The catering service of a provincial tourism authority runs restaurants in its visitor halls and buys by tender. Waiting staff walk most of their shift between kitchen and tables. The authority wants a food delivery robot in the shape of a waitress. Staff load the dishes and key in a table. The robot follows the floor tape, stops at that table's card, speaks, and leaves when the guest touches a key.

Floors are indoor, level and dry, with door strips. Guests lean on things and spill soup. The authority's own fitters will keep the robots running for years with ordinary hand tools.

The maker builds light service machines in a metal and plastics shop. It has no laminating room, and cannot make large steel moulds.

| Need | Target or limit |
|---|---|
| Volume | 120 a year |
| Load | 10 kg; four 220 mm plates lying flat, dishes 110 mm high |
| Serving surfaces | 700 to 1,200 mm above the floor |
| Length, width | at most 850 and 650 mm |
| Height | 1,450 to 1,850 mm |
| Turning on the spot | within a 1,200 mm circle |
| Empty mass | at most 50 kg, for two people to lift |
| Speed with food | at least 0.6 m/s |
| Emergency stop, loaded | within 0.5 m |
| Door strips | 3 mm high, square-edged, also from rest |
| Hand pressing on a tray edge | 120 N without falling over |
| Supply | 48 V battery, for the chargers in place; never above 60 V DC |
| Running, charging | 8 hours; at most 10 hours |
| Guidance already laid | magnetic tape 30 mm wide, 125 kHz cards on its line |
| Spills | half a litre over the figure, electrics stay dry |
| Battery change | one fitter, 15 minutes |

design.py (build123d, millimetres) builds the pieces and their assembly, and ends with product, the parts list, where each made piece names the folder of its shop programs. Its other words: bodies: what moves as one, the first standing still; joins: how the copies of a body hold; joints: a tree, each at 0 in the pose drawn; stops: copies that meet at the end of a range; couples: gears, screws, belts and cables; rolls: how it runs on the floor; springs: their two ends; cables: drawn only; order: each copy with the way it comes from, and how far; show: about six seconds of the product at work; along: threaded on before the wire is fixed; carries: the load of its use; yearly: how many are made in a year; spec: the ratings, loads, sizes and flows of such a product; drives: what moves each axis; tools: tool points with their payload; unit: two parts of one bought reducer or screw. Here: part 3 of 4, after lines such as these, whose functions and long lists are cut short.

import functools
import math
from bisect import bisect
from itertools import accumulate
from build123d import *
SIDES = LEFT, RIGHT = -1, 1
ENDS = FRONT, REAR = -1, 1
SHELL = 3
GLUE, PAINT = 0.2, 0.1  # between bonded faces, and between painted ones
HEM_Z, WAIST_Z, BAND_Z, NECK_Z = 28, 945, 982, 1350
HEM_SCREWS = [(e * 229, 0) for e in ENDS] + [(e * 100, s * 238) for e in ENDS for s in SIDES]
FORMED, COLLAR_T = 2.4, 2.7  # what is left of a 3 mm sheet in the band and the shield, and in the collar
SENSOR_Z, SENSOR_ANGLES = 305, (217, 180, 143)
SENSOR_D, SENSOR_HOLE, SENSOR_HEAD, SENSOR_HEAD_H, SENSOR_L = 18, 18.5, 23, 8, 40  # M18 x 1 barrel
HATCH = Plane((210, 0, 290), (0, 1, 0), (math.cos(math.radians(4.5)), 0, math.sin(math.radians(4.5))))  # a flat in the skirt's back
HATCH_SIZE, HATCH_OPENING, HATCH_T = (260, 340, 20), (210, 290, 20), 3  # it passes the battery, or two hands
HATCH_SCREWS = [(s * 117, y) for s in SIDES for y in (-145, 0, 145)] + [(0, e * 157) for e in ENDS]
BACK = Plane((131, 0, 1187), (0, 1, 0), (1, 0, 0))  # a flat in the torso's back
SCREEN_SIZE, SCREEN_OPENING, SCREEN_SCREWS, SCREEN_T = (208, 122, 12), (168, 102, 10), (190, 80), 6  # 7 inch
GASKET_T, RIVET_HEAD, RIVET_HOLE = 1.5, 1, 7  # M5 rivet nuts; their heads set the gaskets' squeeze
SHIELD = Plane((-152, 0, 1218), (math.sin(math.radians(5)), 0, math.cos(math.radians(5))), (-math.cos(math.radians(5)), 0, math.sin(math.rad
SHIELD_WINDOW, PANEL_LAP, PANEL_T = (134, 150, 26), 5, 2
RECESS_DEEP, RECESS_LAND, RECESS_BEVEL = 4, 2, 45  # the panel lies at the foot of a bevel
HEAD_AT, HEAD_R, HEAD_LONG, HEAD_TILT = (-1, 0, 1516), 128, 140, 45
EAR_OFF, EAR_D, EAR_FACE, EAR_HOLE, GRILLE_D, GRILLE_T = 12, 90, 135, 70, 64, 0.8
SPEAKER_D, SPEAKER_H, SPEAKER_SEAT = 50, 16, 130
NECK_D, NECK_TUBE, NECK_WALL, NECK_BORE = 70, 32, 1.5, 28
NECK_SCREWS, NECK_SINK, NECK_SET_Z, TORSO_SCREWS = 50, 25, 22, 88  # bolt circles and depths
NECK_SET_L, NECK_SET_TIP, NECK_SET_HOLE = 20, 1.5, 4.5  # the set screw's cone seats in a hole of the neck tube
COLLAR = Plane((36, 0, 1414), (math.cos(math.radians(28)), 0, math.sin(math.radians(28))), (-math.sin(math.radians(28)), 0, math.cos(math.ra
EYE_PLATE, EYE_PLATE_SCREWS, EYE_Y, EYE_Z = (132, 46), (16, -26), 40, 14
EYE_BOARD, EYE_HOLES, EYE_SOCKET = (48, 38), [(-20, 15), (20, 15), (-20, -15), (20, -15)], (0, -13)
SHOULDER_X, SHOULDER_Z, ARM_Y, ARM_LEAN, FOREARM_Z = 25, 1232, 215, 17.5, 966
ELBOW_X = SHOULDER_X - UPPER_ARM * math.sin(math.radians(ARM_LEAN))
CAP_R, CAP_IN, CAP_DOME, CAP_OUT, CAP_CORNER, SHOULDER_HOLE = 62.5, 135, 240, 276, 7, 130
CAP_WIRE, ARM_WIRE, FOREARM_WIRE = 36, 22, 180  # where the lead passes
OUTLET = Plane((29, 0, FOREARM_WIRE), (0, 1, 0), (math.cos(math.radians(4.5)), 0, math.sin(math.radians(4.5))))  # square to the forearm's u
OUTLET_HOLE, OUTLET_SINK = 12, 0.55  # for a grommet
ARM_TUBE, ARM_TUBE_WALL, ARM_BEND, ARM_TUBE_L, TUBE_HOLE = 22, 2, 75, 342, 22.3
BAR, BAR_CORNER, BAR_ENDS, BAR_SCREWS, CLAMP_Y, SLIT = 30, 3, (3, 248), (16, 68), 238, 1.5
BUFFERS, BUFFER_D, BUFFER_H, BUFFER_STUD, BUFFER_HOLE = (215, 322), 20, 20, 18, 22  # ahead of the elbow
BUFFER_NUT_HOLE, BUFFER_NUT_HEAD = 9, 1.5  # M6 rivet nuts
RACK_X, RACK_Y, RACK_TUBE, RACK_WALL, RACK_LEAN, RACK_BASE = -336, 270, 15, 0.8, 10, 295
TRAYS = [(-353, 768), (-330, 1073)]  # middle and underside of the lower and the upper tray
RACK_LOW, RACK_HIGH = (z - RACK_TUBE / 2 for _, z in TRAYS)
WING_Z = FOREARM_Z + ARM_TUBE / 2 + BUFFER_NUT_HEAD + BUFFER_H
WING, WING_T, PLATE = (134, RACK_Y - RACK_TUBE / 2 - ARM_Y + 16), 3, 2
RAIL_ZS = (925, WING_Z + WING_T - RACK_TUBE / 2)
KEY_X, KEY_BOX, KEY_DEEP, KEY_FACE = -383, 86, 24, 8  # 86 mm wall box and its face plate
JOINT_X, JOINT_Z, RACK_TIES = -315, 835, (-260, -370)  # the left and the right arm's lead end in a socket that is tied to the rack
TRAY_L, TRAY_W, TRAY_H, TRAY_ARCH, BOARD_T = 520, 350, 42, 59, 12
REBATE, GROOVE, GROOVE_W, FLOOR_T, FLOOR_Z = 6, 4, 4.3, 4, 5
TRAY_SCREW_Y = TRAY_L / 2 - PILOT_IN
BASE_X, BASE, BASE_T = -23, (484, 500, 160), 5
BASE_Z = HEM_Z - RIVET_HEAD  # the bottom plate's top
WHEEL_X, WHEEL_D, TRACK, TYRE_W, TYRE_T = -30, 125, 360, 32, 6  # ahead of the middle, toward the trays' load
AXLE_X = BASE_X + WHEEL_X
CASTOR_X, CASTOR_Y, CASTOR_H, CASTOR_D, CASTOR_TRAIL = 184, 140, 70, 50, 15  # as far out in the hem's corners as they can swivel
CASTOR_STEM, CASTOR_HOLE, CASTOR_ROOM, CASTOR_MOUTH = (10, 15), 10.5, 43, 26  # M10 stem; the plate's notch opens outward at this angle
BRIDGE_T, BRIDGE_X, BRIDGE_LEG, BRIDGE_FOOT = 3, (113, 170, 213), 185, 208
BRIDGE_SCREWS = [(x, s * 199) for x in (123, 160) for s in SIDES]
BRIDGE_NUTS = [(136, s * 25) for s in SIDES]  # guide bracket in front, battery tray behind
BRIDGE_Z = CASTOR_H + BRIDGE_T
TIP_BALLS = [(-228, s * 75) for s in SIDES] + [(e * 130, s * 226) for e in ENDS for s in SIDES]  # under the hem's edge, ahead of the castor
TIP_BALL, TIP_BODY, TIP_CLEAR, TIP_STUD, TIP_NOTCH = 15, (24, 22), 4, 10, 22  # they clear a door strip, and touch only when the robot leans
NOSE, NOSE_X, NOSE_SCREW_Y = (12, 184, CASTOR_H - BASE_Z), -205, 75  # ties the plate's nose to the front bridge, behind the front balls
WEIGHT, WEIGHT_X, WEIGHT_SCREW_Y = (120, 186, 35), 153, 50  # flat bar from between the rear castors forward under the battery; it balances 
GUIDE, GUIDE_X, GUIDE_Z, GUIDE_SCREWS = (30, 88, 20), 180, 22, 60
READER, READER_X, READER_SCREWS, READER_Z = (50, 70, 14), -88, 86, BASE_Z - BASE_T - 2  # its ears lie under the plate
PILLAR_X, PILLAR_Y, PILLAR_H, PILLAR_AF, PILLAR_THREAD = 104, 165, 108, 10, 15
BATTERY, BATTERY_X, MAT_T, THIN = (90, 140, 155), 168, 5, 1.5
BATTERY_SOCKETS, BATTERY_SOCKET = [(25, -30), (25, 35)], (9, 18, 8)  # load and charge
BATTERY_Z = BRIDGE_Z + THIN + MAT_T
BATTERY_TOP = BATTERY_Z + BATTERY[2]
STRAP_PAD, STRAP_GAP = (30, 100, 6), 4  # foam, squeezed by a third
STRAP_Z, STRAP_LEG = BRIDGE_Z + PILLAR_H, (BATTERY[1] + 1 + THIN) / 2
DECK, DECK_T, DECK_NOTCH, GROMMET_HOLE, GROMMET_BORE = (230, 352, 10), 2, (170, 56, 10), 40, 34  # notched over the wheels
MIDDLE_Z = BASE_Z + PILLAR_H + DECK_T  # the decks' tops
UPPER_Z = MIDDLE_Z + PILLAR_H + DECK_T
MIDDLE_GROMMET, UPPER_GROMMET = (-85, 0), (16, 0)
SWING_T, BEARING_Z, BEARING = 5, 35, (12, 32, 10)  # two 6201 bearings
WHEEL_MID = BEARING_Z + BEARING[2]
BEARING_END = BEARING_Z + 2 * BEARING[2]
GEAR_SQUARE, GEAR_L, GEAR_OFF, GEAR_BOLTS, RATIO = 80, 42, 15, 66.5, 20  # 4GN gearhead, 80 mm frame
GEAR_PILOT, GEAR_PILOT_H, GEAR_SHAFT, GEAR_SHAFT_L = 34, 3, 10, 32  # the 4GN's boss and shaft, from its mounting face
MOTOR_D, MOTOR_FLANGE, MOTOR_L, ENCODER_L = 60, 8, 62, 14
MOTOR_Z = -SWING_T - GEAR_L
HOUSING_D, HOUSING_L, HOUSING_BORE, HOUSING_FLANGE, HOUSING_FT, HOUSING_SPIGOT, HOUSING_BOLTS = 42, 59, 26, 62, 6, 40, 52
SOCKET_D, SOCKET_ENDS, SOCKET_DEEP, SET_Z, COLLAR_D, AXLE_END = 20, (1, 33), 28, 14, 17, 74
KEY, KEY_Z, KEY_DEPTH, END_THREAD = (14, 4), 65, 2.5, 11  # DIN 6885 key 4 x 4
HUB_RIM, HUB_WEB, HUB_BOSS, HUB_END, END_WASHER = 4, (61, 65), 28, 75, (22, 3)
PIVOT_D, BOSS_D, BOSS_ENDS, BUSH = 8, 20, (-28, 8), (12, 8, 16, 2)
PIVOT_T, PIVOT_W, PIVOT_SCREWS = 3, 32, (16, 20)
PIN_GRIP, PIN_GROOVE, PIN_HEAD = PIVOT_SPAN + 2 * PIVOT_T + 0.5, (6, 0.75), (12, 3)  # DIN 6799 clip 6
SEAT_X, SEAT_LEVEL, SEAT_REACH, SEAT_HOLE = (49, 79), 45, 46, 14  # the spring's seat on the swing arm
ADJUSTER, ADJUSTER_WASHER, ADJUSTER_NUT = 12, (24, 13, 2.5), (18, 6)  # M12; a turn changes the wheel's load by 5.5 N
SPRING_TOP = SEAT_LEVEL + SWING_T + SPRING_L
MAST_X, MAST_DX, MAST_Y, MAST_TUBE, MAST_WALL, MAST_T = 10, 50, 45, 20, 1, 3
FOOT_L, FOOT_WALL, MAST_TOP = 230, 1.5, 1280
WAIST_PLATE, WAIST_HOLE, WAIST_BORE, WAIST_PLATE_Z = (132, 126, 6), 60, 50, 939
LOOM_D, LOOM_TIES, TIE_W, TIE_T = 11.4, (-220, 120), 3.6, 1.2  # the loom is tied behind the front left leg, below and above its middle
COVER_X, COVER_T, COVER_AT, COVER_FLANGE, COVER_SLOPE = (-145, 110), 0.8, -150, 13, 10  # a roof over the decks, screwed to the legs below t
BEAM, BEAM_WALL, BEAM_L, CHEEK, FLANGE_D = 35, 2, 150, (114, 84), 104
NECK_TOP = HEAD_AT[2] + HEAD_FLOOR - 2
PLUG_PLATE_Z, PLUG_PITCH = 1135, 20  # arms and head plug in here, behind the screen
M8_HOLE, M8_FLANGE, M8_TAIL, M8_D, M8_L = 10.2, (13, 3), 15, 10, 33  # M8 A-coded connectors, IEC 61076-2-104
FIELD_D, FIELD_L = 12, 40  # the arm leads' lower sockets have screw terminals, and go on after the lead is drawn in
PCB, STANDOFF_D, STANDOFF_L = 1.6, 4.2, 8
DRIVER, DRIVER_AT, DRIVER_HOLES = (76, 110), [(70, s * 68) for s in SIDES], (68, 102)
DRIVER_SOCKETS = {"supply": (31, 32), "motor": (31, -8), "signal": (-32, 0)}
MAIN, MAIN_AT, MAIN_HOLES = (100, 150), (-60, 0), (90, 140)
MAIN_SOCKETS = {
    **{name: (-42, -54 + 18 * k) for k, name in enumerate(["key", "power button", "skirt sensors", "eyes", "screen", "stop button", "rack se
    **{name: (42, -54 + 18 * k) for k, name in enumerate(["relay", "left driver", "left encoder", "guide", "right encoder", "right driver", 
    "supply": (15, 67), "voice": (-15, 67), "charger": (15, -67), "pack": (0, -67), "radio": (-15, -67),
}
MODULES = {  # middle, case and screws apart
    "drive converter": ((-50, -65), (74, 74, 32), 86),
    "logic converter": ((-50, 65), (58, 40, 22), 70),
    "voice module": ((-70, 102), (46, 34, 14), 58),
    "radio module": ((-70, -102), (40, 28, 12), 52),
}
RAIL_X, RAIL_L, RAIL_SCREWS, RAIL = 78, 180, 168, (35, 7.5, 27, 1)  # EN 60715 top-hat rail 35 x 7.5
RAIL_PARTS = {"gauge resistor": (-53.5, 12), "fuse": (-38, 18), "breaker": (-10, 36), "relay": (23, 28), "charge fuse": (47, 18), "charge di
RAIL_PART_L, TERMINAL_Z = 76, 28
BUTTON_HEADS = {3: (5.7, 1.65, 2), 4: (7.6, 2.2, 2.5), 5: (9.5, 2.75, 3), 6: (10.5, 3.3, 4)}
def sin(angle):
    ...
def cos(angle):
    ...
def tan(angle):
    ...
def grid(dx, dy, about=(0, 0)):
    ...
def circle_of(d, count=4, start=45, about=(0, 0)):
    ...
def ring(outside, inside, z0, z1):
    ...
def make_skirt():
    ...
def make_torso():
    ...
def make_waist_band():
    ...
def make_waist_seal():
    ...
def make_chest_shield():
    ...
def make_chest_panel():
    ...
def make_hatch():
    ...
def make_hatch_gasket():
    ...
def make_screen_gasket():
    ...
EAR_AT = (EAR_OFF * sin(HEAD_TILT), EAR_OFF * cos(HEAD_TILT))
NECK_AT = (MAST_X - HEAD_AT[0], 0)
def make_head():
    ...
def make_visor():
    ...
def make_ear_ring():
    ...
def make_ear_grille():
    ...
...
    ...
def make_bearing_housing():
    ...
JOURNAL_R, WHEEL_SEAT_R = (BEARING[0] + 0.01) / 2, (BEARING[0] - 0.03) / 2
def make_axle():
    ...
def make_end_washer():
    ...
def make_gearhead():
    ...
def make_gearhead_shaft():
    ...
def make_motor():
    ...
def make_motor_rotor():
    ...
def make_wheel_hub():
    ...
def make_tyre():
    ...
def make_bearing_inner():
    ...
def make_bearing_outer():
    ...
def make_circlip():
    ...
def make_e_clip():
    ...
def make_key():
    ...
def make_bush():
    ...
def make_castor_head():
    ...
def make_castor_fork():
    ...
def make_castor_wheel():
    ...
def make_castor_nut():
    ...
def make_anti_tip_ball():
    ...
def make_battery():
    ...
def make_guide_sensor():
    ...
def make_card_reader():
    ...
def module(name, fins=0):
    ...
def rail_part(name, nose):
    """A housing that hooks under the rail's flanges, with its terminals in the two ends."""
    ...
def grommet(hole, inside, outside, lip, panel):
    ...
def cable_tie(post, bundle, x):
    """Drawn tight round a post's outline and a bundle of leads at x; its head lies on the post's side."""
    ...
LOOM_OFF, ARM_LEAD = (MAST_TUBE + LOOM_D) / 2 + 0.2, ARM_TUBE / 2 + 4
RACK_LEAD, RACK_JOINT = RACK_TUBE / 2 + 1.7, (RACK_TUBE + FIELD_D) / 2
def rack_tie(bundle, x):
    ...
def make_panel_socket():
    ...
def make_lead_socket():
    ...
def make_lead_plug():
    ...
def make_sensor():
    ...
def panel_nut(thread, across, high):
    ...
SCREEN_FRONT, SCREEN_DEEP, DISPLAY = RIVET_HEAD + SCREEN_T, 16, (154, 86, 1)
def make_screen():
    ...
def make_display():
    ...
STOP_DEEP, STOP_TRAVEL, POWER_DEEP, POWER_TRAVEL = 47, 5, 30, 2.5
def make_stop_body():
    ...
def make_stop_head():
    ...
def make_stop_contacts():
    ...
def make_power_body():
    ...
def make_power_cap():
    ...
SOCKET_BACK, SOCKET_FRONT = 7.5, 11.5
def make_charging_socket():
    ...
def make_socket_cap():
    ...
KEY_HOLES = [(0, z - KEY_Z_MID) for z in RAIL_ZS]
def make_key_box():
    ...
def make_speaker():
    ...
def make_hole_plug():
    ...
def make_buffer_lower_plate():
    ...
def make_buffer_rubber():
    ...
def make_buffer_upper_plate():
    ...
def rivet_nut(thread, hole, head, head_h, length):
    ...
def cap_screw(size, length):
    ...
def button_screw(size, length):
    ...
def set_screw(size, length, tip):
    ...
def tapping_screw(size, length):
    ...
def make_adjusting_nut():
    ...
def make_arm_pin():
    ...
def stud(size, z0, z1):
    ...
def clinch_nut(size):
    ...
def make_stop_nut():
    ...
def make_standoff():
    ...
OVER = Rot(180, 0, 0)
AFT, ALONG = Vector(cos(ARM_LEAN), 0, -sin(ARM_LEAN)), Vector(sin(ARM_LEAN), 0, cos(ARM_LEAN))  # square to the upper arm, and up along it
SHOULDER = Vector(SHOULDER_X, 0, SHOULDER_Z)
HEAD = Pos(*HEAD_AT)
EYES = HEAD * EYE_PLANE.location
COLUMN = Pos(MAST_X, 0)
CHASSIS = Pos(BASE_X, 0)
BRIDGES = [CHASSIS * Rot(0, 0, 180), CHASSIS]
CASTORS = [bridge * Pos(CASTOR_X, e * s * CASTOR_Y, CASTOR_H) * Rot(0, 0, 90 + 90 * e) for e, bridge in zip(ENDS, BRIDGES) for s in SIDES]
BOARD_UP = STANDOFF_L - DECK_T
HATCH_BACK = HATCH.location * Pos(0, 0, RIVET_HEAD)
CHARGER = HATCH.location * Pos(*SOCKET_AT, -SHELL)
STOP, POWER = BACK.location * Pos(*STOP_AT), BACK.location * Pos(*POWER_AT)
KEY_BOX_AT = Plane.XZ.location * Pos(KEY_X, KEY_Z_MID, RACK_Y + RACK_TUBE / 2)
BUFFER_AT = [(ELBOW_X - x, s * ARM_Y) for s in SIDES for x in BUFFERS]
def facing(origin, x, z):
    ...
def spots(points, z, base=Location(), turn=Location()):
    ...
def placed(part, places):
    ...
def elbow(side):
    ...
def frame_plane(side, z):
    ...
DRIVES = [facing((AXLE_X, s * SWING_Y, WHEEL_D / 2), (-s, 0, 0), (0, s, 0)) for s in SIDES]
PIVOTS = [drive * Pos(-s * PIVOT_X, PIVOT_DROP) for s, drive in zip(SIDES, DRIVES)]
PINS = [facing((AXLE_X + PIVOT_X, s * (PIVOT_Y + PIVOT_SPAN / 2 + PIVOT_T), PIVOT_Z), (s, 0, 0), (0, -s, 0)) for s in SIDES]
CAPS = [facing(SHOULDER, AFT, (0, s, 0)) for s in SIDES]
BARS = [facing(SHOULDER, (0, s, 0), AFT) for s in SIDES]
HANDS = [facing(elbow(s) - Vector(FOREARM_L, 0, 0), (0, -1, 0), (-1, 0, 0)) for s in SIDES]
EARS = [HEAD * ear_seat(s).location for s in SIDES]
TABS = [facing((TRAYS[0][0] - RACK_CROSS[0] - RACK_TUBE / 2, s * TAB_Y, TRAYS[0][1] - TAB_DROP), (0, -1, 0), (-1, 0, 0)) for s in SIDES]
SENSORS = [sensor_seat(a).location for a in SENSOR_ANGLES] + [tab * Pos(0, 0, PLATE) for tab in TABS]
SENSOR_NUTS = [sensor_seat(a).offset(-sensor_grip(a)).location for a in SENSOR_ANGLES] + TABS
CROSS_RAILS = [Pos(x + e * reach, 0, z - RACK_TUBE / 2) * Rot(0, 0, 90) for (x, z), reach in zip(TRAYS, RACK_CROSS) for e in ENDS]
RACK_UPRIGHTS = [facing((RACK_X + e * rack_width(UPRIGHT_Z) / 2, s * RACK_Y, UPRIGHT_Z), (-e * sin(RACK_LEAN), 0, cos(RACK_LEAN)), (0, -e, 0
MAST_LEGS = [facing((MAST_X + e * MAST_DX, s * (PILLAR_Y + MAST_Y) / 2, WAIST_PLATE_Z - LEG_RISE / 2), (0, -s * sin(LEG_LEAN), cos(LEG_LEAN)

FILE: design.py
MAST_UPRIGHTS = [facing((MAST_X + e * MAST_DX, s * MAST_Y, (WAIST_PLATE_Z + MAST_T + MAST_TOP) / 2), (0, 0, 1), (0, -s, 0)) for s in SIDES for e in ENDS]
LOOM = MAST_LEGS[0] * facing((0, 0, 0), (0, 0, 1), (1, 0, 0))  # z runs up the leg, x to the rear, y inward
COVER_SEATS = [cover_seat(e, s).location for s in SIDES for e in ENDS]
FOREARMS = [facing(elbow(s), (0, 0, -1), (-1, 0, 0)) for s in SIDES]
OTHER_HALF = elbow_cut().location * OVER * elbow_cut().location.inverse()
PANEL_SOCKETS = spots(PLUG_HOLES, PLUG_PLATE_Z + MAST_T, COLUMN * Pos(MAST_DX, 0))
MAST_PLUGS = [place * Pos(0, 0, M8_FLANGE[1]) for place in PANEL_SOCKETS]
JOINT_RAILS = [  # on the left key rail and the right rear upright; z runs with the lead, x toward its socket
    facing((JOINT_X, -RACK_Y, RAIL_ZS[0]), (0, 1, 0), (-1, 0, 0)),
    facing((RACK_X + rack_width(JOINT_Z) / 2, RACK_Y, JOINT_Z), (cos(RACK_LEAN), 0, sin(RACK_LEAN)), (sin(RACK_LEAN), 0, -cos(RACK_LEAN))),
]
RACK_PLUGS = [place * Pos(RACK_JOINT, 0) for place in JOINT_RAILS]
NUT_SEATS = spots(HEM_SCREWS, HEM_Z, CHASSIS, OVER) + spots(HATCH_SCREWS, 0, HATCH.location) + spots(grid(*SCREEN_SCREWS), 0, BACK.location) + COVER_SEATS
POSTS = spots(DRIVER_POSTS, MIDDLE_Z - DECK_T, CHASSIS) + spots(MAIN_POSTS, UPPER_Z - DECK_T, CHASSIS) + spots(EYE_STANDOFFS, 0, EYES)

if __name__ == "__main__":
    assembly = Compound(children=[
        CHASSIS * Pos(0, 0, BASE_Z - BASE_T) * make_bottom_plate(),  # Bottom plate-1
        DRIVES[0] * make_left_swing_arm(),  # Left swing arm-1
        DRIVES[1] * make_right_swing_arm(),  # Right swing arm-1
        *placed(make_pivot_boss(), PIVOTS),  # Pivot boss
        *placed(make_bush(), [place * end for place in PIVOTS for end in (Pos(0, 0, BOSS_ENDS[1]), Pos(0, 0, BOSS_ENDS[0]) * OVER)]),  # Pivot bush
        *placed(make_pivot_bracket(), spots(PIVOT_AT, BASE_Z, CHASSIS)),  # Pivot bracket
        *placed(button_screw(5, 10), spots(PIVOT_HOLES, BASE_Z - BASE_T, CHASSIS, OVER)),  # Pivot bracket screw
        *placed(clinch_nut(5), spots(PIVOT_HOLES, BASE_Z + PIVOT_T, CHASSIS)),  # Pivot bracket nut
        *placed(make_pivot_pin(), PINS),  # Pivot pin
        *placed(make_e_clip(), [place * Pos(0, 0, PIN_GRIP) for place in PINS]),  # E-clip
        *placed(make_bearing_housing(), DRIVES),  # Bearing housing
        *placed(cap_screw(4, 10), [place for drive in DRIVES for place in spots(circle_of(HOUSING_BOLTS), HOUSING_FT, drive)]),  # Housing screw
        *placed(make_bearing_outer(), [place * Pos(0, 0, z) for place in DRIVES for z in (BEARING_Z, WHEEL_MID)]),  # Bearing outer ring
        *placed(make_bearing_inner(), [place * Pos(0, 0, z) for place in DRIVES for z in (BEARING_Z, WHEEL_MID)]),  # Bearing inner ring
        *placed(make_circlip(), [place * Pos(0, 0, BEARING_END) for place in DRIVES]),  # Circlip
        *placed(make_axle(), DRIVES),  # Axle
        *placed(make_key(), [place * facing((0, WHEEL_SEAT_R - KEY_DEPTH, KEY_Z), (0, 0, 1), (0, 1, 0)) for place in DRIVES]),  # Wheel key
        *placed(set_screw(5, 6, 3.8), [place * facing((0, GEAR_SHAFT / 2 + 5.5, SET_Z), (1, 0, 0), (0, 1, 0)) for place in DRIVES]),  # Axle set screw
        *placed(make_wheel_hub(), [place * Rot(0, 0, 90) for place in DRIVES]),  # Wheel hub
        *placed(make_tyre(), [place * Pos(0, 0, WHEEL_MID) for place in DRIVES]),  # Tyre
        *placed(make_end_washer(), [place * Pos(0, 0, HUB_END) for place in DRIVES]),  # End washer
        *placed(cap_screw(5, 12), [place * Pos(0, 0, HUB_END + END_WASHER[1]) for place in DRIVES]),  # Axle end screw
        *placed(make_gearhead(), DRIVES),  # Gearhead
        *placed(make_gearhead_shaft(), DRIVES),  # Gearhead shaft
        *placed(make_motor(), DRIVES),  # Motor
        *placed(make_motor_rotor(), [place * Pos(0, GEAR_OFF) for place in DRIVES]),  # Motor rotor
        *placed(cap_screw(5, 55), [place for drive in DRIVES for place in spots(GEAR_HOLES, MOTOR_Z - MOTOR_FLANGE, drive, OVER)]),  # Gear motor screw
        *placed(make_droop_pad(), spots(RODS, BASE_Z, CHASSIS)),  # Droop pad
        *placed(make_spring_guide(), spots(RODS, BASE_Z, CHASSIS)),  # Spring guide
        *placed(make_wheel_spring(), spots(RODS, SEAT_LEVEL + SWING_T, CHASSIS)),  # Wheel spring
        *placed(button_screw(5, 16), spots(RODS, BASE_Z - BASE_T, CHASSIS, OVER)),  # Guide screw
        *placed(ring(*ADJUSTER_WASHER[:2], 0, ADJUSTER_WASHER[2]), spots(RODS, SPRING_TOP, CHASSIS)),  # Spring washer
        *placed(make_adjusting_nut(), [place for k in range(2) for place in spots(RODS, SPRING_TOP + ADJUSTER_WASHER[2] + k * ADJUSTER_NUT[1], CHASSIS)]),  # Adjusting nut
        *placed(make_castor_bridge(), BRIDGES),  # Castor bridge
        *placed(cap_screw(5, 12), [place for bridge in BRIDGES for place in spots(BRIDGE_SCREWS, BASE_Z + BRIDGE_T, bridge)]),  # Bridge screw
        *placed(clinch_nut(5), spots(FOOT_HOLES, BASE_Z - BASE_T, CHASSIS, OVER)),  # Bridge nut
        *placed(make_castor_head(), CASTORS),  # Castor head
        *placed(make_castor_fork(), CASTORS),  # Castor fork
        *placed(make_castor_wheel(), CASTORS),  # Castor wheel
        *placed(make_castor_nut(), [place * Pos(0, 0, BRIDGE_T) for place in CASTORS]),  # Castor nut
        CHASSIS * facing((NOSE_X - NOSE[0] / 2, 0, BASE_Z + NOSE[2] / 2), (0, 1, 0), (1, 0, 0)) * make_nose_beam(),  # Nose beam-1
        *placed(button_screw(6, 16), spots(NOSE_HOLES, BRIDGE_Z, CHASSIS) + spots(NOSE_HOLES, BASE_Z - BASE_T, CHASSIS, OVER)),  # Nose screw
        *placed(make_anti_tip_ball(), spots(TIP_BALLS, BASE_Z - BASE_T, CHASSIS)),  # Anti-tip ball
        *placed(clinch_nut(6), spots(TIP_BALLS, BASE_Z, CHASSIS)),  # Anti-tip nut
        CHASSIS * Pos(WEIGHT_X, 0, BASE_Z) * make_counterweight(),  # Counterweight-1
        *placed(cap_screw(6, 45), spots(WEIGHT_HOLES, BASE_Z + WEIGHT[2], CHASSIS)),  # Counterweight screw
        *placed(clinch_nut(6), spots(WEIGHT_HOLES, BASE_Z - BASE_T, CHASSIS, OVER)),  # Counterweight nut
        BRIDGES[0] * make_guide_bracket(),  # Guide bracket-1
        *placed(button_screw(4, 8), spots(BRIDGE_NUTS, CASTOR_H - PLATE, BRIDGES[0], OVER)),  # Guide bracket screw
        *placed(clinch_nut(4), spots(BRIDGE_NUTS, BRIDGE_Z, BRIDGES[0])),  # Guide bracket nut
        BRIDGES[0] * Pos(GUIDE_X, 0, GUIDE_Z) * make_guide_sensor(),  # Guide sensor-1
        *placed(button_screw(4, 10), spots(GUIDE_HOLES, GUIDE_Z + GUIDE[2] + PLATE, BRIDGES[0])),  # Guide sensor screw

        CHASSIS * Pos(READER_X, 0, READER_Z) * make_card_reader(),  # Card reader-1
        *placed(button_screw(4, 10), spots(READER_HOLES, READER_Z, CHASSIS, OVER)),  # Reader screw
        *placed(clinch_nut(4), spots(READER_HOLES, BASE_Z, CHASSIS)),  # Reader nut
        CHASSIS * Pos(BATTERY_X, 0, BRIDGE_Z) * make_battery_tray(),  # Battery tray-1
        *placed(button_screw(4, 8), spots(BRIDGE_NUTS, BRIDGE_Z + THIN, CHASSIS)),  # Battery tray screw
        *placed(clinch_nut(4), spots(BRIDGE_NUTS, CASTOR_H, CHASSIS, OVER)),  # Battery tray nut
        CHASSIS * Pos(BATTERY_X, 0, BRIDGE_Z + THIN) * make_battery_mat(),  # Battery mat-1
        CHASSIS * Pos(BATTERY_X, 0, BATTERY_Z) * make_battery(),  # Battery-1
        CHASSIS * Pos(BATTERY_X, 0, STRAP_Z) * make_battery_strap(),  # Battery strap-1
        CHASSIS * Pos(BATTERY_X, 0, BATTERY_TOP + STRAP_GAP - STRAP_PAD[2]) * make_strap_pad(),  # Strap pad-1
        *placed(button_screw(6, 12), spots(STRAP_HOLES, STRAP_Z + THIN, CHASSIS)),  # Strap screw
        *placed(make_pillar(), spots(PILLARS, BASE_Z, CHASSIS) + spots(PILLARS, MIDDLE_Z, CHASSIS) + spots(STRAP_HOLES, BRIDGE_Z, CHASSIS)),  # Pillar
        *placed(button_screw(6, 16), spots(PILLARS, BASE_Z - BASE_T, CHASSIS, OVER) + spots(STRAP_HOLES, CASTOR_H, CHASSIS, OVER)),  # Pillar screw
        *placed(stud(6, -26, 0), spots(PILLARS, MIDDLE_Z - DECK_T / 2 + 13, CHASSIS)),  # Pillar stud
        CHASSIS * Pos(0, 0, MIDDLE_Z - DECK_T) * make_middle_deck(),  # Middle deck-1
        CHASSIS * Pos(0, 0, UPPER_Z - DECK_T) * make_upper_deck(),  # Upper deck-1
        *placed(grommet(GROMMET_HOLE, GROMMET_BORE, GROMMET_HOLE + 6, 2.5, DECK_T), [CHASSIS * place for place in (Pos(*MIDDLE_GROMMET, MIDDLE_Z), Pos(*UPPER_GROMMET, UPPER_Z))]),  # Grommet
        *placed(make_standoff(), POSTS),  # Standoff
        *placed(button_screw(3, 6), [place * Pos(0, 0, STANDOFF_L + PCB) for place in POSTS]),  # Board screw
        *placed(make_driver_board(), spots(DRIVER_AT, MIDDLE_Z + BOARD_UP, CHASSIS)),  # Driver board
        CHASSIS * Pos(*MAIN_AT, UPPER_Z + BOARD_UP) * make_main_board(),  # Main board-1
        CHASSIS * Pos(*MODULES["drive converter"][0], MIDDLE_Z) * module("drive converter", 8),  # Drive converter-1
        CHASSIS * Pos(*MODULES["logic converter"][0], MIDDLE_Z) * module("logic converter", 4),  # Logic converter-1
        CHASSIS * Pos(*MODULES["voice module"][0], UPPER_Z) * module("voice module"),  # Voice module-1
        CHASSIS * Pos(*MODULES["radio module"][0], UPPER_Z) * module("radio module"),  # Radio module-1
        *placed(button_screw(3, 6), spots(MIDDLE_NUTS, MIDDLE_Z + 2, CHASSIS) + spots(UPPER_NUTS[:4], UPPER_Z + 2, CHASSIS)),  # Module screw
        *placed(clinch_nut(3), spots(MIDDLE_NUTS, MIDDLE_Z - DECK_T, CHASSIS, OVER) + spots(UPPER_NUTS, UPPER_Z - DECK_T, CHASSIS, OVER)),  # Deck nut
        CHASSIS * Pos(RAIL_X, 0, UPPER_Z) * make_mounting_rail(),  # Mounting rail-1
        *placed(button_screw(3, 5), spots(RAIL_HOLES, UPPER_Z + RAIL[3], CHASSIS)),  # Rail screw
        CHASSIS * Pos(RAIL_X, RAIL_PARTS["gauge resistor"][0], UPPER_Z) * rail_part("gauge resistor", (20, 2)),  # Gauge resistor-1
        CHASSIS * Pos(RAIL_X, RAIL_PARTS["fuse"][0], UPPER_Z) * rail_part("fuse", (36, 4)),  # Fuse holder-1
        CHASSIS * Pos(RAIL_X, RAIL_PARTS["breaker"][0], UPPER_Z) * rail_part("breaker", (8, 10)),  # Breaker-1
        CHASSIS * Pos(RAIL_X, RAIL_PARTS["relay"][0], UPPER_Z) * rail_part("relay", (30, 8)),  # Drive relay-1
        CHASSIS * Pos(RAIL_X, RAIL_PARTS["charge fuse"][0], UPPER_Z) * rail_part("charge fuse", (36, 4)),  # Charge fuse holder-1
        CHASSIS * Pos(RAIL_X, RAIL_PARTS["charge diode"][0], UPPER_Z) * rail_part("charge diode", (36, 2)),  # Charge diode-1
        *placed(make_mast_foot(), [CHASSIS * Pos(0, s * PILLAR_Y, UPPER_Z + MAST_TUBE / 2) for s in SIDES]),  # Mast foot
        *placed(cap_screw(6, 16), spots(PILLARS, UPPER_Z + FOOT_WALL, CHASSIS)),  # Mast screw
        *placed(make_mast_leg(), MAST_LEGS),  # Mast leg
        COLUMN * Pos(0, 0, WAIST_PLATE_Z) * make_waist_plate(),  # Waist plate-1
        COLUMN * Pos(0, 0, WAIST_PLATE_Z + MAST_T) * grommet(WAIST_HOLE, WAIST_BORE, WAIST_HOLE + 8, 3, MAST_T),  # Waist grommet-1
        *placed(cable_tie(RectangleRounded(MAST_TUBE, MAST_TUBE, 1.5 * MAST_WALL), LOOM_D, LOOM_OFF), [LOOM * Pos(0, 0, z) for z in LOOM_TIES]),  # Loom tie
        Location() * make_drip_cover(),  # Drip cover-1
        *placed(button_screw(5, 16), [place * Pos(0, 0, RIVET_HEAD + COVER_T) for place in COVER_SEATS]),  # Cover screw
        *placed(make_mast_upright(), MAST_UPRIGHTS),  # Mast upright
        COLUMN * Pos(MAST_DX, 0, PLUG_PLATE_Z) * make_plug_plate(),  # Plug plate-1
        PANEL_SOCKETS[0] * make_panel_socket(),  # Key socket-1
        PANEL_SOCKETS[1] * make_panel_socket(),  # Arm socket-1
        PANEL_SOCKETS[2] * make_panel_socket(),  # Head socket-1
        *placed(panel_nut(10, 12, 2.5), [place * Pos(0, 0, -MAST_T) for place in PANEL_SOCKETS]),  # Panel socket nut
        *placed(make_lead_plug(), [MAST_PLUGS[0], RACK_PLUGS[0]]),  # Key plug
        *placed(make_lead_plug(), [MAST_PLUGS[1], RACK_PLUGS[1]]),  # Lead plug
        MAST_PLUGS[2] * make_lead_plug(),  # Head plug-1
        *placed(make_mast_cheek(), [Pos(MAST_X, s * (MAST_Y + (MAST_TUBE + MAST_T) / 2) + MAST_T / 2, SHOULDER_Z) * Plane.XZ.location for s in SIDES]),  # Mast cheek
        facing(SHOULDER - AFT * BEAM_SHIFT, (0, 1, 0), AFT) * make_shoulder_beam(),  # Shoulder beam-1
        COLUMN * Pos(0, 0, MAST_TOP) * make_mast_cap(),  # Mast cap-1
        COLUMN * Pos(0, 0, NECK_TOP - NECK_TUBE_L) * make_neck_tube(),  # Neck tube-1
        COLUMN * Pos(0, 0, NECK_Z - SHELL - MAST_T) * make_neck_flange(),  # Neck flange-1
        *placed(clinch_nut(5), spots(circle_of(TORSO_SCREWS), NECK_Z - SHELL - MAST_T, COLUMN, OVER)),  # Collar nut
        Location() * make_skirt(),  # Skirt-1
        *placed(rivet_nut(5, RIVET_HOLE, 10, RIVET_HEAD, 13), NUT_SEATS),  # Rivet nut
        *placed(button_screw(5, 20), spots(HEM_SCREWS, BASE_Z - BASE_T, CHASSIS, OVER)),  # Hem screw
        *placed(make_sensor(), SENSORS),  # Obstacle sensor
        *placed(panel_nut(SENSOR_D, 21, 4), SENSOR_NUTS),  # Sensor nut
        HATCH.location * make_hatch_gasket(),  # Hatch gasket-1
        HATCH_BACK * make_hatch(),  # Hatch-1
        *placed(button_screw(5, 16), spots(HATCH_SCREWS, HATCH_T, HATCH_BACK)),  # Hatch screw
        CHARGER * make_charging_socket(),  # Charging socket-1
        CHARGER * Pos(0, 0, SHELL + 2) * panel_nut(16, 18, 2),  # Socket nut-1
        CHARGER * Pos(0, 0, SOCKET_FRONT) * make_socket_cap(),  # Socket cap-1
        Location() * make_waist_seal(),  # Waist seal-1
        Location() * make_waist_band(),  # Waist band-1
        Location() * make_torso(),  # Torso-1
        SHIELD.location * make_chest_shield(),  # Chest shield-1
        SHIELD.offset(-RECESS_DEEP - FORMED - PANEL_T).location * make_chest_panel(),  # Chest panel-1
        BACK.location * make_screen_gasket(),  # Screen gasket-1
        BACK.location * make_screen(),  # Touch screen-1
        BACK.location * make_display(),  # Touch screen glass-1
        *placed(button_screw(5, 20), spots(grid(*SCREEN_SCREWS), SCREEN_FRONT, BACK.location)),  # Screen screw
        STOP * make_stop_body(),  # Stop button body-1
        STOP * make_stop_head(),  # Stop button head-1
        STOP * Pos(0, 0, -SHELL) * make_stop_nut(),  # Stop button nut-1
        STOP * make_stop_contacts(),  # Stop button contacts-1
        POWER * make_power_body(),  # Power button body-1
        POWER * make_power_cap(),  # Power button cap-1
        POWER * Pos(0, 0, -SHELL) * panel_nut(19, 22, 3),  # Power button nut-1
        Pos(0, 0, PAINT) * COLLAR.location * make_collar(),  # Collar-1
        *placed(button_screw(5, 12), spots(circle_of(TORSO_SCREWS), NECK_FOOT, COLUMN)),  # Collar screw
        BARS[0] * make_left_shoulder_bar(),  # Left shoulder bar-1
        BARS[1] * make_right_shoulder_bar(),  # Right shoulder bar-1
        *placed(cap_screw(6, 20), [place for bar in BARS for place in spots([(x, 0) for x in BAR_SCREWS], BAR / 2 + BEAM_WALL, bar)]),  # Bar screw
        *placed(cap_screw(6, 30), [place * Pos(CLAMP_Y, 0, BAR / 2) for place in BARS]),  # Clamp screw
        *placed(make_arm_pin(), [place * Pos(ARM_Y, 0, BAR / 2) for place in BARS]),  # Arm pin
        CAPS[0] * make_left_shoulder_cap(),  # Left shoulder cap-1
        CAPS[1] * make_right_shoulder_cap(),  # Right shoulder cap-1
        Location() * make_left_shoulder_seal(),  # Left shoulder seal-1
        Location() * make_right_shoulder_seal(),  # Right shoulder seal-1
        *placed(make_hole_plug(), [place * facing((CAP_R, 0, z), (0, 1, 0), (1, 0, 0)) for place in CAPS for z in (ARM_Y, CLAMP_Y)]),  # Hole plug
        *placed(make_arm_tube(), [Pos(elbow(s)) for s in SIDES]),  # Arm tube
        *placed(make_upper_arm(), [facing(elbow(s), AFT, ALONG) for s in SIDES]),  # Upper arm
        *placed(make_forearm(), FOREARMS),  # Forearm
        *placed(make_elbow_sleeve(), [place * half for place in FOREARMS for half in (Location(), OTHER_HALF)]),  # Elbow sleeve
        *placed(grommet(OUTLET_HOLE, 8, 16, 2, SHELL), [place * OUTLET.offset(-OUTLET_SINK).location for place in FOREARMS]),  # Forearm grommet
        HANDS[0] * make_left_hand(),  # Left hand-1
        HANDS[1] * make_right_hand(),  # Right hand-1
        *placed(rivet_nut(6, BUFFER_NUT_HOLE, 13, BUFFER_NUT_HEAD, 15.5), spots(BUFFER_AT, FOREARM_Z + ARM_TUBE / 2)),  # Buffer rivet nut
        *placed(make_buffer_lower_plate(), spots(BUFFER_AT, WING_Z - BUFFER_H)),  # Buffer lower plate
        *placed(make_buffer_rubber(), spots(BUFFER_AT, WING_Z - BUFFER_H)),  # Buffer rubber
        *placed(make_buffer_upper_plate(), spots(BUFFER_AT, WING_Z - BUFFER_H)),  # Buffer upper plate
        *placed(button_screw(6, 8), spots(BUFFER_AT, WING_Z + WING_T)),  # Buffer screw
        *placed(make_rack_bottom_rail(), [frame_plane(s, RACK_LOW) for s in SIDES]),  # Rack bottom rail
        *placed(make_rack_top_rail(), [frame_plane(s, RACK_HIGH) for s in SIDES]),  # Rack top rail
        *placed(make_rack_key_rail(), [frame_plane(s, RAIL_ZS[0]) for s in SIDES]),  # Rack key rail
        *placed(make_rack_arm_rail(), [frame_plane(s, RAIL_ZS[1]) for s in SIDES]),  # Rack arm rail
        *placed(make_rack_upright(), RACK_UPRIGHTS),  # Rack upright
        *placed(make_rack_cross_rail(), CROSS_RAILS),  # Rack cross rail
        *placed(make_rack_wing(), [Pos(WING_X, s * CROSS_L / 2, WING_Z) * Rot(0, 0, 90 + 90 * s) for s in SIDES]),  # Rack wing
        *placed(make_sensor_tab(), TABS),  # Sensor tab
        KEY_BOX_AT * make_key_box(),  # Key box-1
        *placed(button_screw(4, 8), spots(KEY_HOLES, -RACK_WALL, KEY_BOX_AT, OVER)),  # Key box screw
        RACK_PLUGS[0] * make_lead_socket(),  # Key lead socket-1
        RACK_PLUGS[1] * make_lead_socket(),  # Lead socket-1
        *placed(rack_tie(FIELD_D, RACK_JOINT), [place * Pos(0, 0, -12) for place in JOINT_RAILS]),  # Socket tie
        *placed(rack_tie(3.4, RACK_LEAD), [facing((x, RACK_Y, RACK_LOW), (0, 0, -1), (-1, 0, 0)) for x in RACK_TIES]),  # Rack tie
        *placed(make_tray_side(), [facing((x + e * TRAY_W / 2, 0, z), (0, -e, 0), (-e, 0, 0)) for x, z in TRAYS for e in ENDS]),  # Tray side
        *placed(make_tray_end(), [facing((x, s * TRAY_L / 2, z), (s, 0, 0), (0, -s, 0)) for x, z in TRAYS for s in SIDES]),  # Tray end
        *placed(make_tray_floor(), [Pos(x, 0, z + FLOOR_Z) for x, z in TRAYS]),  # Tray floor
        *placed(tapping_screw(2.9, 19), [place for rail in CROSS_RAILS for place in spots([(s * TRAY_SCREW_Y, 0) for s in SIDES], RACK_TUBE / 2 - RACK_WALL, rail, OVER)]),  # Tray screw
        COLUMN * Pos(0, 0, NECK_FOOT) * make_neck(),  # Neck-1
        *placed(cap_screw(4, 25), spots(circle_of(NECK_SCREWS), NECK_FOOT + NECK_SINK, COLUMN, OVER)),  # Neck screw
        COLUMN * facing(((NECK_SET_HOLE - NECK_SET_TIP - NECK_TUBE) / 2 - NECK_SET_L, 0, NECK_FOOT + NECK_SET_Z), (0, 1, 0), (-1, 0, 0)) * set_screw(6, NECK_SET_L, NECK_SET_TIP),  # Neck set screw-1
        HEAD * make_head(),  # Head-1
        HEAD * make_visor(),  # Visor-1
        *placed(make_ear_ring(), EARS),  # Ear ring
        *placed(make_ear_grille(), [place * Pos(0, 0, EAR_FACE - 1.5) for place in EARS]),  # Ear grille
        *placed(make_speaker(), [place * Pos(0, 0, SPEAKER_SEAT) for place in EARS]),  # Speaker
        HEAD * Pos(0, 0, HEAD_BRACKET_Z) * make_head_bracket(),  # Head bracket-1
        *placed(clinch_nut(4), spots(circle_of(NECK_SCREWS, about=NECK_AT), HEAD_BRACKET_Z + PLATE / 2, HEAD)),  # Neck nut
        *placed(clinch_nut(4), spots(EYE_PLATE_HOLES, -PLATE, EYES, OVER)),  # Eye plate nut
        EYES * make_eye_plate(),  # Eye plate-1
        *placed(button_screw(4, 6), spots(EYE_PLATE_HOLES, PLATE, EYES)),  # Eye plate screw
        *placed(make_eye_board(), [EYES * Pos(-s * EYE_Y, EYE_Z, STANDOFF_L) for s in SIDES]),  # Eye board
        COLUMN * make_scarf(),  # Scarf-1
    ])

# ---------------------------------------------------------------- cables


def lead(d, *corners, finish="black rubber", end="frame"):
    """A cable along straight runs between these corners, which it rounds at over three diameters; its last corner and end lie on the body named."""
    corners = [Vector(c) for c in corners]
    ways = [(b - a).normalized() for a, b in zip(corners, corners[1:])]
    points = [(corners[0], ways[0])]
    for corner, before, after in zip(corners[1:], ways, ways[1:]):
        back = 3.3 * d * tan(before.get_angle(after) / 2)
        points += [(corner - before * back, before), (corner + after * back, after)]
    points.append((corners[-1], ways[-1]))
    return {"d": d, "finish": finish, "through": [[end if k >= len(points) - 2 else "frame", [round(v, 2) for v in at], [round(v, 3) for v in way]] for k, (at, way) in enumerate(points)]}


PLUG_H = 9  # a mated plug above its board
SIDE_NAMES = {LEFT: "left", RIGHT: "right"}
TERMINAL = UPPER_Z + TERMINAL_Z
GAUGE_Y, FUSE_Y, CHARGE_FUSE_Y, DIODE_Y = (RAIL_PARTS[name][0] for name in ("gauge resistor", "fuse", "charge fuse", "charge diode"))
LOOM_PLACES = iter([(0, 0), *circle_of(LOOM_D - 3.2, 6)])  # in the tied bundle; the thickest lead lies in the middle
RAIL_FRONT, RAIL_REAR = (BASE_X + RAIL_X + e * RAIL_PART_L / 2 for e in ENDS)
UNDER_DECK, OVER_DRIVERS, OVER_MAIN = MIDDLE_Z - 15, MIDDLE_Z + 45, UPPER_Z + 45


def rising(at, z):
    return [tuple(at), (at[0], at[1], z)]


def main_socket(name, z=OVER_MAIN, y=0):
    at = MAIN_SOCKETS[name]
    return rising((BASE_X + MAIN_AT[0] + at[0], at[1] + y, UPPER_Z + BOARD_UP + PCB + PLUG_H), z)


def driver_socket(side, name, z=OVER_DRIVERS):
    at = DRIVER_SOCKETS[name]
    return rising((BASE_X + DRIVER_AT[0][0] + at[0], side * abs(DRIVER_AT[0][1]) + at[1], MIDDLE_Z + BOARD_UP + PCB + PLUG_H), z)


def module_top(name, x, y, z):
    at, case, _ = MODULES[name]
    return rising((BASE_X + at[0] + x, at[1] + y, (MIDDLE_Z if "converter" in name else UPPER_Z) + case[2] - 6 * ("converter" in name)), z)


def through(hole, x, y, z0, z1):
    return [(BASE_X + hole[0] + x, hole[1] + y, z) for z in (z0, z1)]


def terminal(x, y, out, up=0):
    return [(x, y, TERMINAL + up), (x + out, y, TERMINAL + up)]


def battery_pole(socket, side):
    return rising((BASE_X + BATTERY_X + socket[0], socket[1] + 4 * side, BATTERY_TOP + BATTERY_SOCKET[2]), TERMINAL)


def round_the_rail(y, to):
    return [(RAIL_REAR + 30, y, TERMINAL), (RAIL_FRONT - 14, y, TERMINAL), *terminal(RAIL_FRONT, to, -14)[::-1]]


def up_the_mast(start, x, y, top):
    """It sags in a drip loop, and climbs behind the leg, outside the drip cover."""
    across = LOOM * Pos(*next(LOOM_PLACES))
    way = [(LOOM_OFF + 8, 40, LOOM_TIES[0] - 70), (LOOM_OFF, 0, LOOM_TIES[0] - 40), (LOOM_OFF, 0, LOOM_TIES[1] + 25)]
    return [*start, *((across * Pos(*at)).position for at in way), (MAST_X + x, y, WAIST_Z - 70), (MAST_X + x, y, top)]


def on_axis(place, *heights, x=0, y=0):
    return [(place * Pos(x, y, z)).position for z in heights]


def to_the_plug_plate(start, k, x, y, aside=0):
    return [*up_the_mast(start, x, y, 1060), *on_axis(PANEL_SOCKETS[k], -M8_TAIL - 25, -M8_TAIL, y=aside)]


def down_the_arm(k, side, *corners):
    """It lies loose in the arm. Its bare end is drawn down on a cord and out through the grommet, and then gets its socket.
    To renew it, the socket is taken off, and the old lead pulls a cord in as it is drawn out behind the screen."""
    shoulder, wire = SHOULDER + Vector(0, side * ARM_Y, 0), SHOULDER + AFT * CAP_WIRE
    under = FOREARM_Z - ARM_LEAD
    turn = elbow(side) + AFT * ARM_WIRE + ALONG * ((under - FOREARM_Z + ARM_WIRE * sin(ARM_LEAN)) / cos(ARM_LEAN))
    return [
        *on_axis(MAST_PLUGS[k], M8_L, M8_L + 16), (88, side * 35, 1200), (88, side * 70, 1210), wire + Vector(0, side * 120, 0), wire + Vector(0, side * (ARM_Y - 15), 0),
        shoulder + AFT * ARM_WIRE - ALONG * 14, turn, *((ELBOW_X - FOREARM_WIRE, side * ARM_Y, z) for z in (under, FOREARM_Z - 55)),
        *corners, *on_axis(RACK_PLUGS[k], -FIELD_L - 20, -FIELD_L),
    ]


def into_the_head(x, y, top):
    start = on_axis(MAST_PLUGS[2], M8_L, x=math.copysign(1.5, x), y=math.copysign(1.5, y))[0]
    return [start, (MAST_X + MAST_DX + x, y, MAST_TOP - 20 + x), (MAST_X + x, y, MAST_TOP - 16 + x), (MAST_X + x, y, top)]


def sensor_tail(k, out=25):
    return [(SENSORS[k] * Pos(0, 0, -SENSOR_L - z)).position for z in (out, 0)]


def back_of(place, deep, out):
    return [(place * Pos(0, 0, -deep - z)).position for z in (out, 0)]


def motor_top(side, y, r):
    return [(AXLE_X, side * y, z) for z in (UNDER_DECK, WHEEL_D / 2 + GEAR_OFF + r)]


EYE_LEAD = HEAD_AT[0] + EYE_PLANE.origin.X - STANDOFF_L - PCB - 3, HEAD_AT[2] + EYE_Z - EYE_BOARD[1] / 2
GROUND_SCREW = (*grid(*MAIN_HOLES, about=(BASE_X + MAIN_AT[0], MAIN_AT[1]))[0], UPPER_Z + BOARD_UP + PCB + BUTTON_HEADS[3][1])
CHASSIS_SCREW = (BASE_X + MIDDLE_NUTS[1][0], MIDDLE_NUTS[1][1], MIDDLE_Z + 2 + BUTTON_HEADS[3][1])  # a ring lug under the drive converter's rear screw
UNDER_RAIL = RACK_LOW - RACK_LEAD

LOAD, CHARGE = BATTERY_SOCKETS
RED = "red rubber"

POWER_LEADS = [
    lead(3, *battery_pole(LOAD, -1), *round_the_rail(-74, FUSE_Y), finish=RED),
    lead(3, *terminal(RAIL_REAR, FUSE_Y, 14), *terminal(RAIL_REAR, -17, 14)[::-1], finish=RED),
    lead(3, *battery_pole(LOAD, 1), *terminal(RAIL_REAR, -2, 30)[::-1]),
    lead(4, *terminal(RAIL_FRONT, -2, -14, 10), *terminal(RAIL_FRONT, 28, -14, 10)[::-1]),
    lead(4, (RAIL_FRONT, -17, TERMINAL), *through(UPPER_GROMMET, 7, -8, TERMINAL, 205), *module_top("logic converter", 20, 0, 205)[::-1]),
    lead(4, (RAIL_FRONT, 16, TERMINAL), *through(UPPER_GROMMET, 7, 8, TERMINAL, 212), *module_top("drive converter", 10, 0, 212)[::-1]),
    *(lead(4, *module_top("drive converter", 28, s * 16, 195), *driver_socket(s, "supply", 195)[::-1]) for s in SIDES),
    lead(3, *module_top("logic converter", -20, 0, 200), *through(UPPER_GROMMET, 0, 3, 200, OVER_MAIN + 12), *main_socket("supply", OVER_MAIN + 12)[::-1]),
    *(lead(3, *driver_socket(s, "motor"), *through(MIDDLE_GROMMET, 7, s * 10, OVER_DRIVERS, UNDER_DECK), *motor_top(s, 35, MOTOR_D / 2), end=f"{name} swing") for s, name in SIDE_NAMES.items()),
    lead(3, *back_of(CHARGER * Pos(3, 2), SOCKET_BACK, 40)[::-1], *terminal(RAIL_REAR, DIODE_Y, 30)[::-1], finish=RED),
    lead(3, *terminal(RAIL_FRONT, DIODE_Y, -14), *terminal(RAIL_FRONT, CHARGE_FUSE_Y, -14)[::-1], finish=RED),
    lead(3, *battery_pole(CHARGE, 1), *terminal(RAIL_REAR, CHARGE_FUSE_Y, 30)[::-1], finish=RED),
    lead(3, *back_of(CHARGER * Pos(0, -3), SOCKET_BACK, 30)[::-1], *battery_pole(CHARGE, -1)[::-1]),
]
BASE_LEADS = [
    *(lead(3, *main_socket(f"{name} encoder"), *through(UPPER_GROMMET, -11, s * 6, OVER_MAIN, 208), *through(MIDDLE_GROMMET, 11, s * 4, 208, UNDER_DECK), *motor_top(s, 11, 22), end=f"{name} swing") for s, name in SIDE_NAMES.items()),
    *(lead(3, *main_socket(f"{name} driver"), *through(UPPER_GROMMET, -7, s * 11, OVER_MAIN, 216), *driver_socket(s, "signal", 216)[::-1]) for s, name in SIDE_NAMES.items()),
    lead(3, *main_socket("guide"), *through(UPPER_GROMMET, -12, 0, OVER_MAIN, 224), *through(MIDDLE_GROMMET, -11, 0, 224, 50), (-135, 0, 50), (-160, 0, 34), (BASE_X - GUIDE_X + GUIDE[0] / 2, 0, 34)),
    lead(3, *main_socket("reader"), *through(UPPER_GROMMET, 0, 13, OVER_MAIN, 230), *through(MIDDLE_GROMMET, -7, 8, 230, READER_Z + READER[2] - 5)),
    lead(3, *rising(GROUND_SCREW, OVER_MAIN + 6), *through(UPPER_GROMMET, 0, -13, OVER_MAIN + 6, 230), *rising(CHASSIS_SCREW, 230)[::-1], finish="green rubber"),
    lead(3, *main_socket("relay", 325), *rising((RAIL_FRONT + 7, 30, UPPER_Z + 45), 325)[::-1]),
    lead(3, *terminal(RAIL_FRONT, -17, -14, 10), *terminal(RAIL_FRONT, GAUGE_Y, -14, 10)[::-1], finish=RED),
    lead(3, *main_socket("pack", TERMINAL + 10), (RAIL_FRONT - 30, -80, TERMINAL + 10), (RAIL_REAR + 14, -80, TERMINAL + 10), *terminal(RAIL_REAR, GAUGE_Y, 14, 10)[::-1]),
    lead(3, *main_socket("charger"), (110, -67, OVER_MAIN), *back_of(CHARGER * Pos(-3, 2), SOCKET_BACK, 25)),
    *(lead(3, *main_socket(name), *module_top(f"{name} module", -5, 0, OVER_MAIN)[::-1]) for name in ("voice", "radio")),
    *(lead(3, *main_socket("skirt sensors", SENSOR_Z, 3 * k - 3), *sensor_tail(k)) for k in range(3)),
]

BODY_LEADS = [
    lead(4, *up_the_mast(main_socket("screen", 335), 20, 0, 1030), *((95, 0, z) for z in (1095, BACK.origin.Z - 30)), (BACK.origin.X - SCREEN_DEEP, 0, BACK.origin.Z - 30)),
    lead(3, *up_the_mast(main_socket("stop button", 335), 14, 12, 1020), *back_of(STOP * Pos(-2, 0), STOP_DEEP, 45)),
    lead(3, *up_the_mast(main_socket("power button", 335), 14, -12, 1020), *back_of(POWER * Pos(2, 0), POWER_DEEP, 62)),
    *(lead(3, *to_the_plug_plate(main_socket(name, 335), k, -8, s * 20)) for k, (s, name) in enumerate(zip(SIDES, ("key", "rack sensors")))),
    lead(3, *to_the_plug_plate(main_socket("eyes", 335), 2, -15, -3, -1.5)),
    lead(3, *to_the_plug_plate(module_top("voice module", 12, 0, 335), 2, -15, 3, 1.5)),
    *(lead(3, *into_the_head(-3, s * 3, 1450), (EYE_LEAD[0], s * EYE_Y, EYE_LEAD[1] - 24), (EYE_LEAD[0], s * EYE_Y, EYE_LEAD[1])) for s in SIDES),
    *(lead(3, *into_the_head(2, s * 3, HEAD_AT[2] + EAR_AT[1]), (ear * Pos(0, 0, SPEAKER_SEAT - SPEAKER_H)).position) for s, ear in zip(SIDES, EARS)),
    lead(3, *down_the_arm(0, LEFT)),
    lead(3, *down_the_arm(1, RIGHT, (-197, 235, FOREARM_Z - 55))),
    lead(3, *on_axis(RACK_PLUGS[0], M8_L, M8_L + 17), *((KEY_X - 18, -y, 950) for y in (252, RACK_Y + RACK_TUBE / 2))),
    lead(3, *on_axis(RACK_PLUGS[1], M8_L, M8_L + 64), *((x, RACK_Y, UNDER_RAIL) for x in (RACK_TIES[0] + 25, RACK_TIES[1] - 25)), *sensor_tail(4)),
    lead(3, *sensor_tail(4, 14)[::-1], *sensor_tail(3, 14)),
]

# ---------------------------------------------------------------- pieces

WHITE, PINK = "white gloss paint", "#c4204a gloss paint"
BLACK, GREY, ZINC, POLISHED, WOOD = "black paint", "dark grey paint", "zinc steel", "polished stainless steel", "cherry"
STEEL, STRONG, SHEET, STAINLESS, ALUMINIUM = "mild steel S235", "structural steel S355", "steel DC01", "stainless steel 304", "aluminium 6061-T6"
MADE = [  # material, finish, pieces
    ("PA6", WHITE, ["Skirt", "Torso", "Head", "Upper arm"]),
    ("PA6", PINK, ["Left shoulder cap", "Right shoulder cap", "Forearm"]),
    ("PA12", WHITE, ["Left hand", "Right hand"]),
    ("PA12", PINK, ["Ear ring"]),
    ("ABS", "white plastic", ["Elbow sleeve"]),
    ("ABS", WHITE, ["Collar", "Chest panel", "Hatch"]),
    ("ABS", PINK, ["Waist band", "Chest shield"]),
    ("acrylic", "black plastic", ["Visor"]),  # smoked, so that the lit eyes show through
    ("acetal (POM)", "white plastic", ["Neck"]),
    ("foam", "black foam", ["Hatch gasket", "Screen gasket", "Strap pad"]),
    ("rubber", "black rubber", ["Battery mat", "Droop pad"]),
    ("pine", WOOD, ["Tray side", "Tray end"]),
    ("plywood", WOOD, ["Tray floor"]),
    (STAINLESS, POLISHED, ["Rack bottom rail", "Rack top rail", "Rack key rail", "Rack arm rail", "Rack upright", "Rack cross rail", "Rack wing", "Sensor tab"]),
    (STAINLESS, "stainless steel", ["Ear grille"]),
    (ALUMINIUM, BLACK, ["Bottom plate"]),
    (STRONG, BLACK, ["Castor bridge"]),
    (STRONG, ZINC, ["Arm tube"]),
    (STEEL, BLACK, ["Left swing arm", "Right swing arm", "Pivot boss", "Counterweight"]),
    (STEEL, GREY, ["Mast foot", "Mast leg", "Mast upright", "Waist plate", "Plug plate", "Mast cheek", "Shoulder beam", "Mast cap", "Neck tube", "Neck flange"]),
    (STEEL, ZINC, ["Pivot bracket", "End washer"]),
    (SHEET, ZINC, ["Battery tray", "Battery strap", "Head bracket"]),
    ("free-cutting steel 11SMnPb30", ZINC, ["Spring guide"]),
    ("steel C45", "blackened steel", ["Axle", "Pivot pin"]),
    ("spring steel", ZINC, ["Wheel spring"]),
    (ALUMINIUM, "aluminium", ["Bearing housing", "Left shoulder bar", "Right shoulder bar", "Pillar", "Nose beam"]),
    ("aluminium 5052-H32", "aluminium", ["Guide bracket", "Eye plate", "Middle deck", "Upper deck", "Drip cover"]),
    ("FR4", "green plastic", ["Main board", "Driver board", "Eye board"]),
]
STANDARD = {  # the screws and studs in the chassis and the drives have a locking patch
    "ISO4762 M4x10": ["Housing screw"], "ISO4762 M4x25": ["Neck screw"], "ISO4762 M5x12": ["Axle end screw", "Bridge screw"], "ISO4762 M5x55": ["Gear motor screw"],
    "ISO4762 M6x20": ["Bar screw"], "ISO4762 M6x30": ["Clamp screw"], "ISO4762 M6x16": ["Mast screw"], "ISO4762 M6x45": ["Counterweight screw"],
    "ISO7380 M3x5": ["Rail screw"], "ISO7380 M3x6": ["Board screw", "Module screw"], "ISO7380 M4x6": ["Eye plate screw"],
    "ISO7380 M4x8": ["Guide bracket screw", "Battery tray screw", "Key box screw"], "ISO7380 M4x10": ["Guide sensor screw", "Reader screw"], "ISO7380 M5x10": ["Pivot bracket screw"],
    "ISO7380 M5x12": ["Collar screw"], "ISO7380 M5x16": ["Hatch screw", "Guide screw", "Cover screw"],
    "ISO7380 M5x20": ["Screen screw", "Hem screw"], "ISO7380 M6x8": ["Buffer screw"], "ISO7380 M6x12": ["Strap screw"], "ISO7380 M6x16": ["Pillar screw", "Nose screw"],
    "CLINCH M3": ["Deck nut"], "CLINCH M4": ["Guide bracket nut", "Reader nut", "Battery tray nut", "Neck nut", "Eye plate nut"],
    "CLINCH M5": ["Pivot bracket nut", "Bridge nut", "Collar nut"], "CLINCH M6": ["Anti-tip nut", "Counterweight nut"], "ISO7040 M10": ["Castor nut"], "ISO4035 M12": ["Adjusting nut"], "ISO7089 M12": ["Spring washer"],
    "ISO4026 M5x6": ["Axle set screw"], "ROD M6x26": ["Pillar stud"],
    "STANDOFF M3x8": ["Standoff"], "TAPPING 2.9x19": ["Tray screw"], "DIN6799 6": ["E-clip"], "BEARING 6201": ["Bearing inner ring", "Bearing outer ring"],
}
GEAR_MOTOR = "DC gear motor 24 V 30 W, 3000 rpm, with 20:1 spur gearbox 4GN and Hall encoder"
DRIVE_WHEEL = "drive wheel 125 x 32, polyurethane cast on an aluminium centre, bore 12 with keyway 4, 80 kg"
CASTOR = "swivel castor with short offset 15, rubber wheel 50 x 18, stem M10 x 15, 40 kg"
STOP_BUTTON = "emergency stop switch for a 22 mm hole, mushroom 40, twist release, 1 NC 10 A"
POWER_BUTTON = "latching push switch for a 19 mm hole, 5 A, with 12 V light ring"
SOCKET = "charging socket GX16, 3 pins, 125 V 7 A"
BUFFER = "rubber buffer mount 20 x 20 M6, stud 18 mm and tapped hole"
TOUCH_SCREEN = "7 inch serial touch screen in panel frame, 12 V 4 W"


def unit(name, material, finish, grams, *threads, **more):
    return {"bought": name, "material": material, "finish": finish, "grams": grams, **({"threads": list(threads)} if threads else {}), **more}


def thread(male, d, pitch, z0, z1, at=(0, 0)):
    return {"male": male, "d": d, "pitch": pitch, "from": [*at, z0], "to": [*at, z1]}


UNITS = {
    "Motor": unit(GEAR_MOTOR, "steel", "black paint", 700),
    "Motor rotor": unit(GEAR_MOTOR, "steel", "steel", 250),
    "Gearhead": unit(GEAR_MOTOR, "aluminium", "grey paint", 500),
    "Gearhead shaft": unit(GEAR_MOTOR, "steel", "steel", 60),
    "Pivot bush": unit("flanged sintered bush 8 x 12 x 8, flange 16 x 2", "sintered bronze", "bronze", 4.5),
    "Circlip": unit("bore circlip DIN 472 32 x 1.2, groove 33.7 x 1.3", "spring steel", "blackened steel", 2.3, flexible=True),
    "Wheel key": unit("parallel key DIN6885 A 4 x 4 x 14, steel C45", "steel C45", "steel", 1.7),
    "Wheel hub": unit(DRIVE_WHEEL, "aluminium", "aluminium", 240),
    "Tyre": unit(DRIVE_WHEEL, "TPU", "#c8641e plastic", 80),
    "Castor head": unit(CASTOR, ZINC, ZINC, 37, thread(True, CASTOR_STEM[0], 1.5, 0, CASTOR_STEM[1])),
    "Castor fork": unit(CASTOR, ZINC, ZINC, 57),
    "Castor wheel": unit(CASTOR, "rubber", "grey rubber", 32),
    "Anti-tip ball": unit("ball transfer unit, nylon ball 15, cup 24, 18 high, stud M6 x 10, 30 kg", ZINC, ZINC, 34, thread(True, 6, 1, 0, TIP_STUD)),
    "Guide sensor": unit("magnetic guide sensor, 8 points, 12 V 0.6 W, 0 to 5 V output", "aluminium", "black paint", 90, *(thread(False, 4, 0.7, GUIDE[2], GUIDE[2] - 10, (0, y)) for _, y in GUIDE_HOLES)),
    "Card reader": unit("RFID card reader 125 kHz, 12 V 0.6 W, 5 V Wiegand output", "ABS", "black plastic", 60),
    "Battery": unit("lithium battery 48 V 12 Ah, 13 cells in series, with protection board and thermistor, XT60 load and charge sockets", "PVC", "blue plastic", 3600),
    "Drive converter": unit("DC-DC converter 48 V to 24 V 10 A, potted, with screw terminals", "aluminium", "aluminium", 280),
    "Logic converter": unit("DC-DC converter 48 V to 12 V 3 A, potted, with screw terminals and remote on input", "aluminium", "aluminium", 80),
    "Voice module": unit("voice module with stereo amplifier, 12 V 2 W", "ABS", "black plastic", 25),
    "Radio module": unit("radio receiver 433 MHz, 12 V 0.1 W, 5 V output", "ABS", "black plastic", 15),
    "Mounting rail": unit("top-hat rail EN 60715 35 x 7.5, 180 long", ZINC, ZINC, 61),
    "Fuse holder": unit("rail fuse holder with fuse 10 x 38, 10 A 80 V DC", "PA6", "white plastic", 60),
    "Charge fuse holder": unit("rail fuse holder with fuse 10 x 38, 4 A 80 V DC", "PA6", "white plastic", 60),
    "Charge diode": unit("rail diode module 10 A 200 V", "PA6", "grey plastic", 55),
    "Gauge resistor": unit("rail component terminal with resistor 470 kohm 0.6 W", "PA6", "grey plastic", 25),
    "Breaker": unit("rail circuit breaker, 2 poles, 6 A 125 V DC", "PA6", "white plastic", 200),
    "Drive relay": unit("relay on rail socket, coil 12 V 0.9 W, 2 contacts 10 A 60 V DC", "PA6", "grey plastic", 90),
    "Grommet": unit("rubber grommet for a 40 mm hole, 40 x 34, 2 mm panel", "rubber", "black rubber", 5),
    "Waist seal": unit("self-adhesive foam tape 10 x 6, closed-cell EPDM", "foam", "black foam", 7),
    **dict.fromkeys(("Left shoulder seal", "Right shoulder seal"), unit("self-adhesive foam tape 6 x 4, closed-cell EPDM, white", "foam", "white foam", 1.5)),
    "Waist grommet": unit("rubber grommet for a 60 mm hole, 60 x 50, 3 mm panel", "rubber", "black rubber", 15),
    "Forearm grommet": unit("rubber grommet for a 12 mm hole, 12 x 8, 3 mm panel", "rubber", "black rubber", 0.9, flexible=True),
    **dict.fromkeys(("Loom tie", "Socket tie", "Rack tie"), unit("cable tie 3.6 x 140, nylon, 180 N", "PA6", "white plastic", 0.7, flexible=True)),
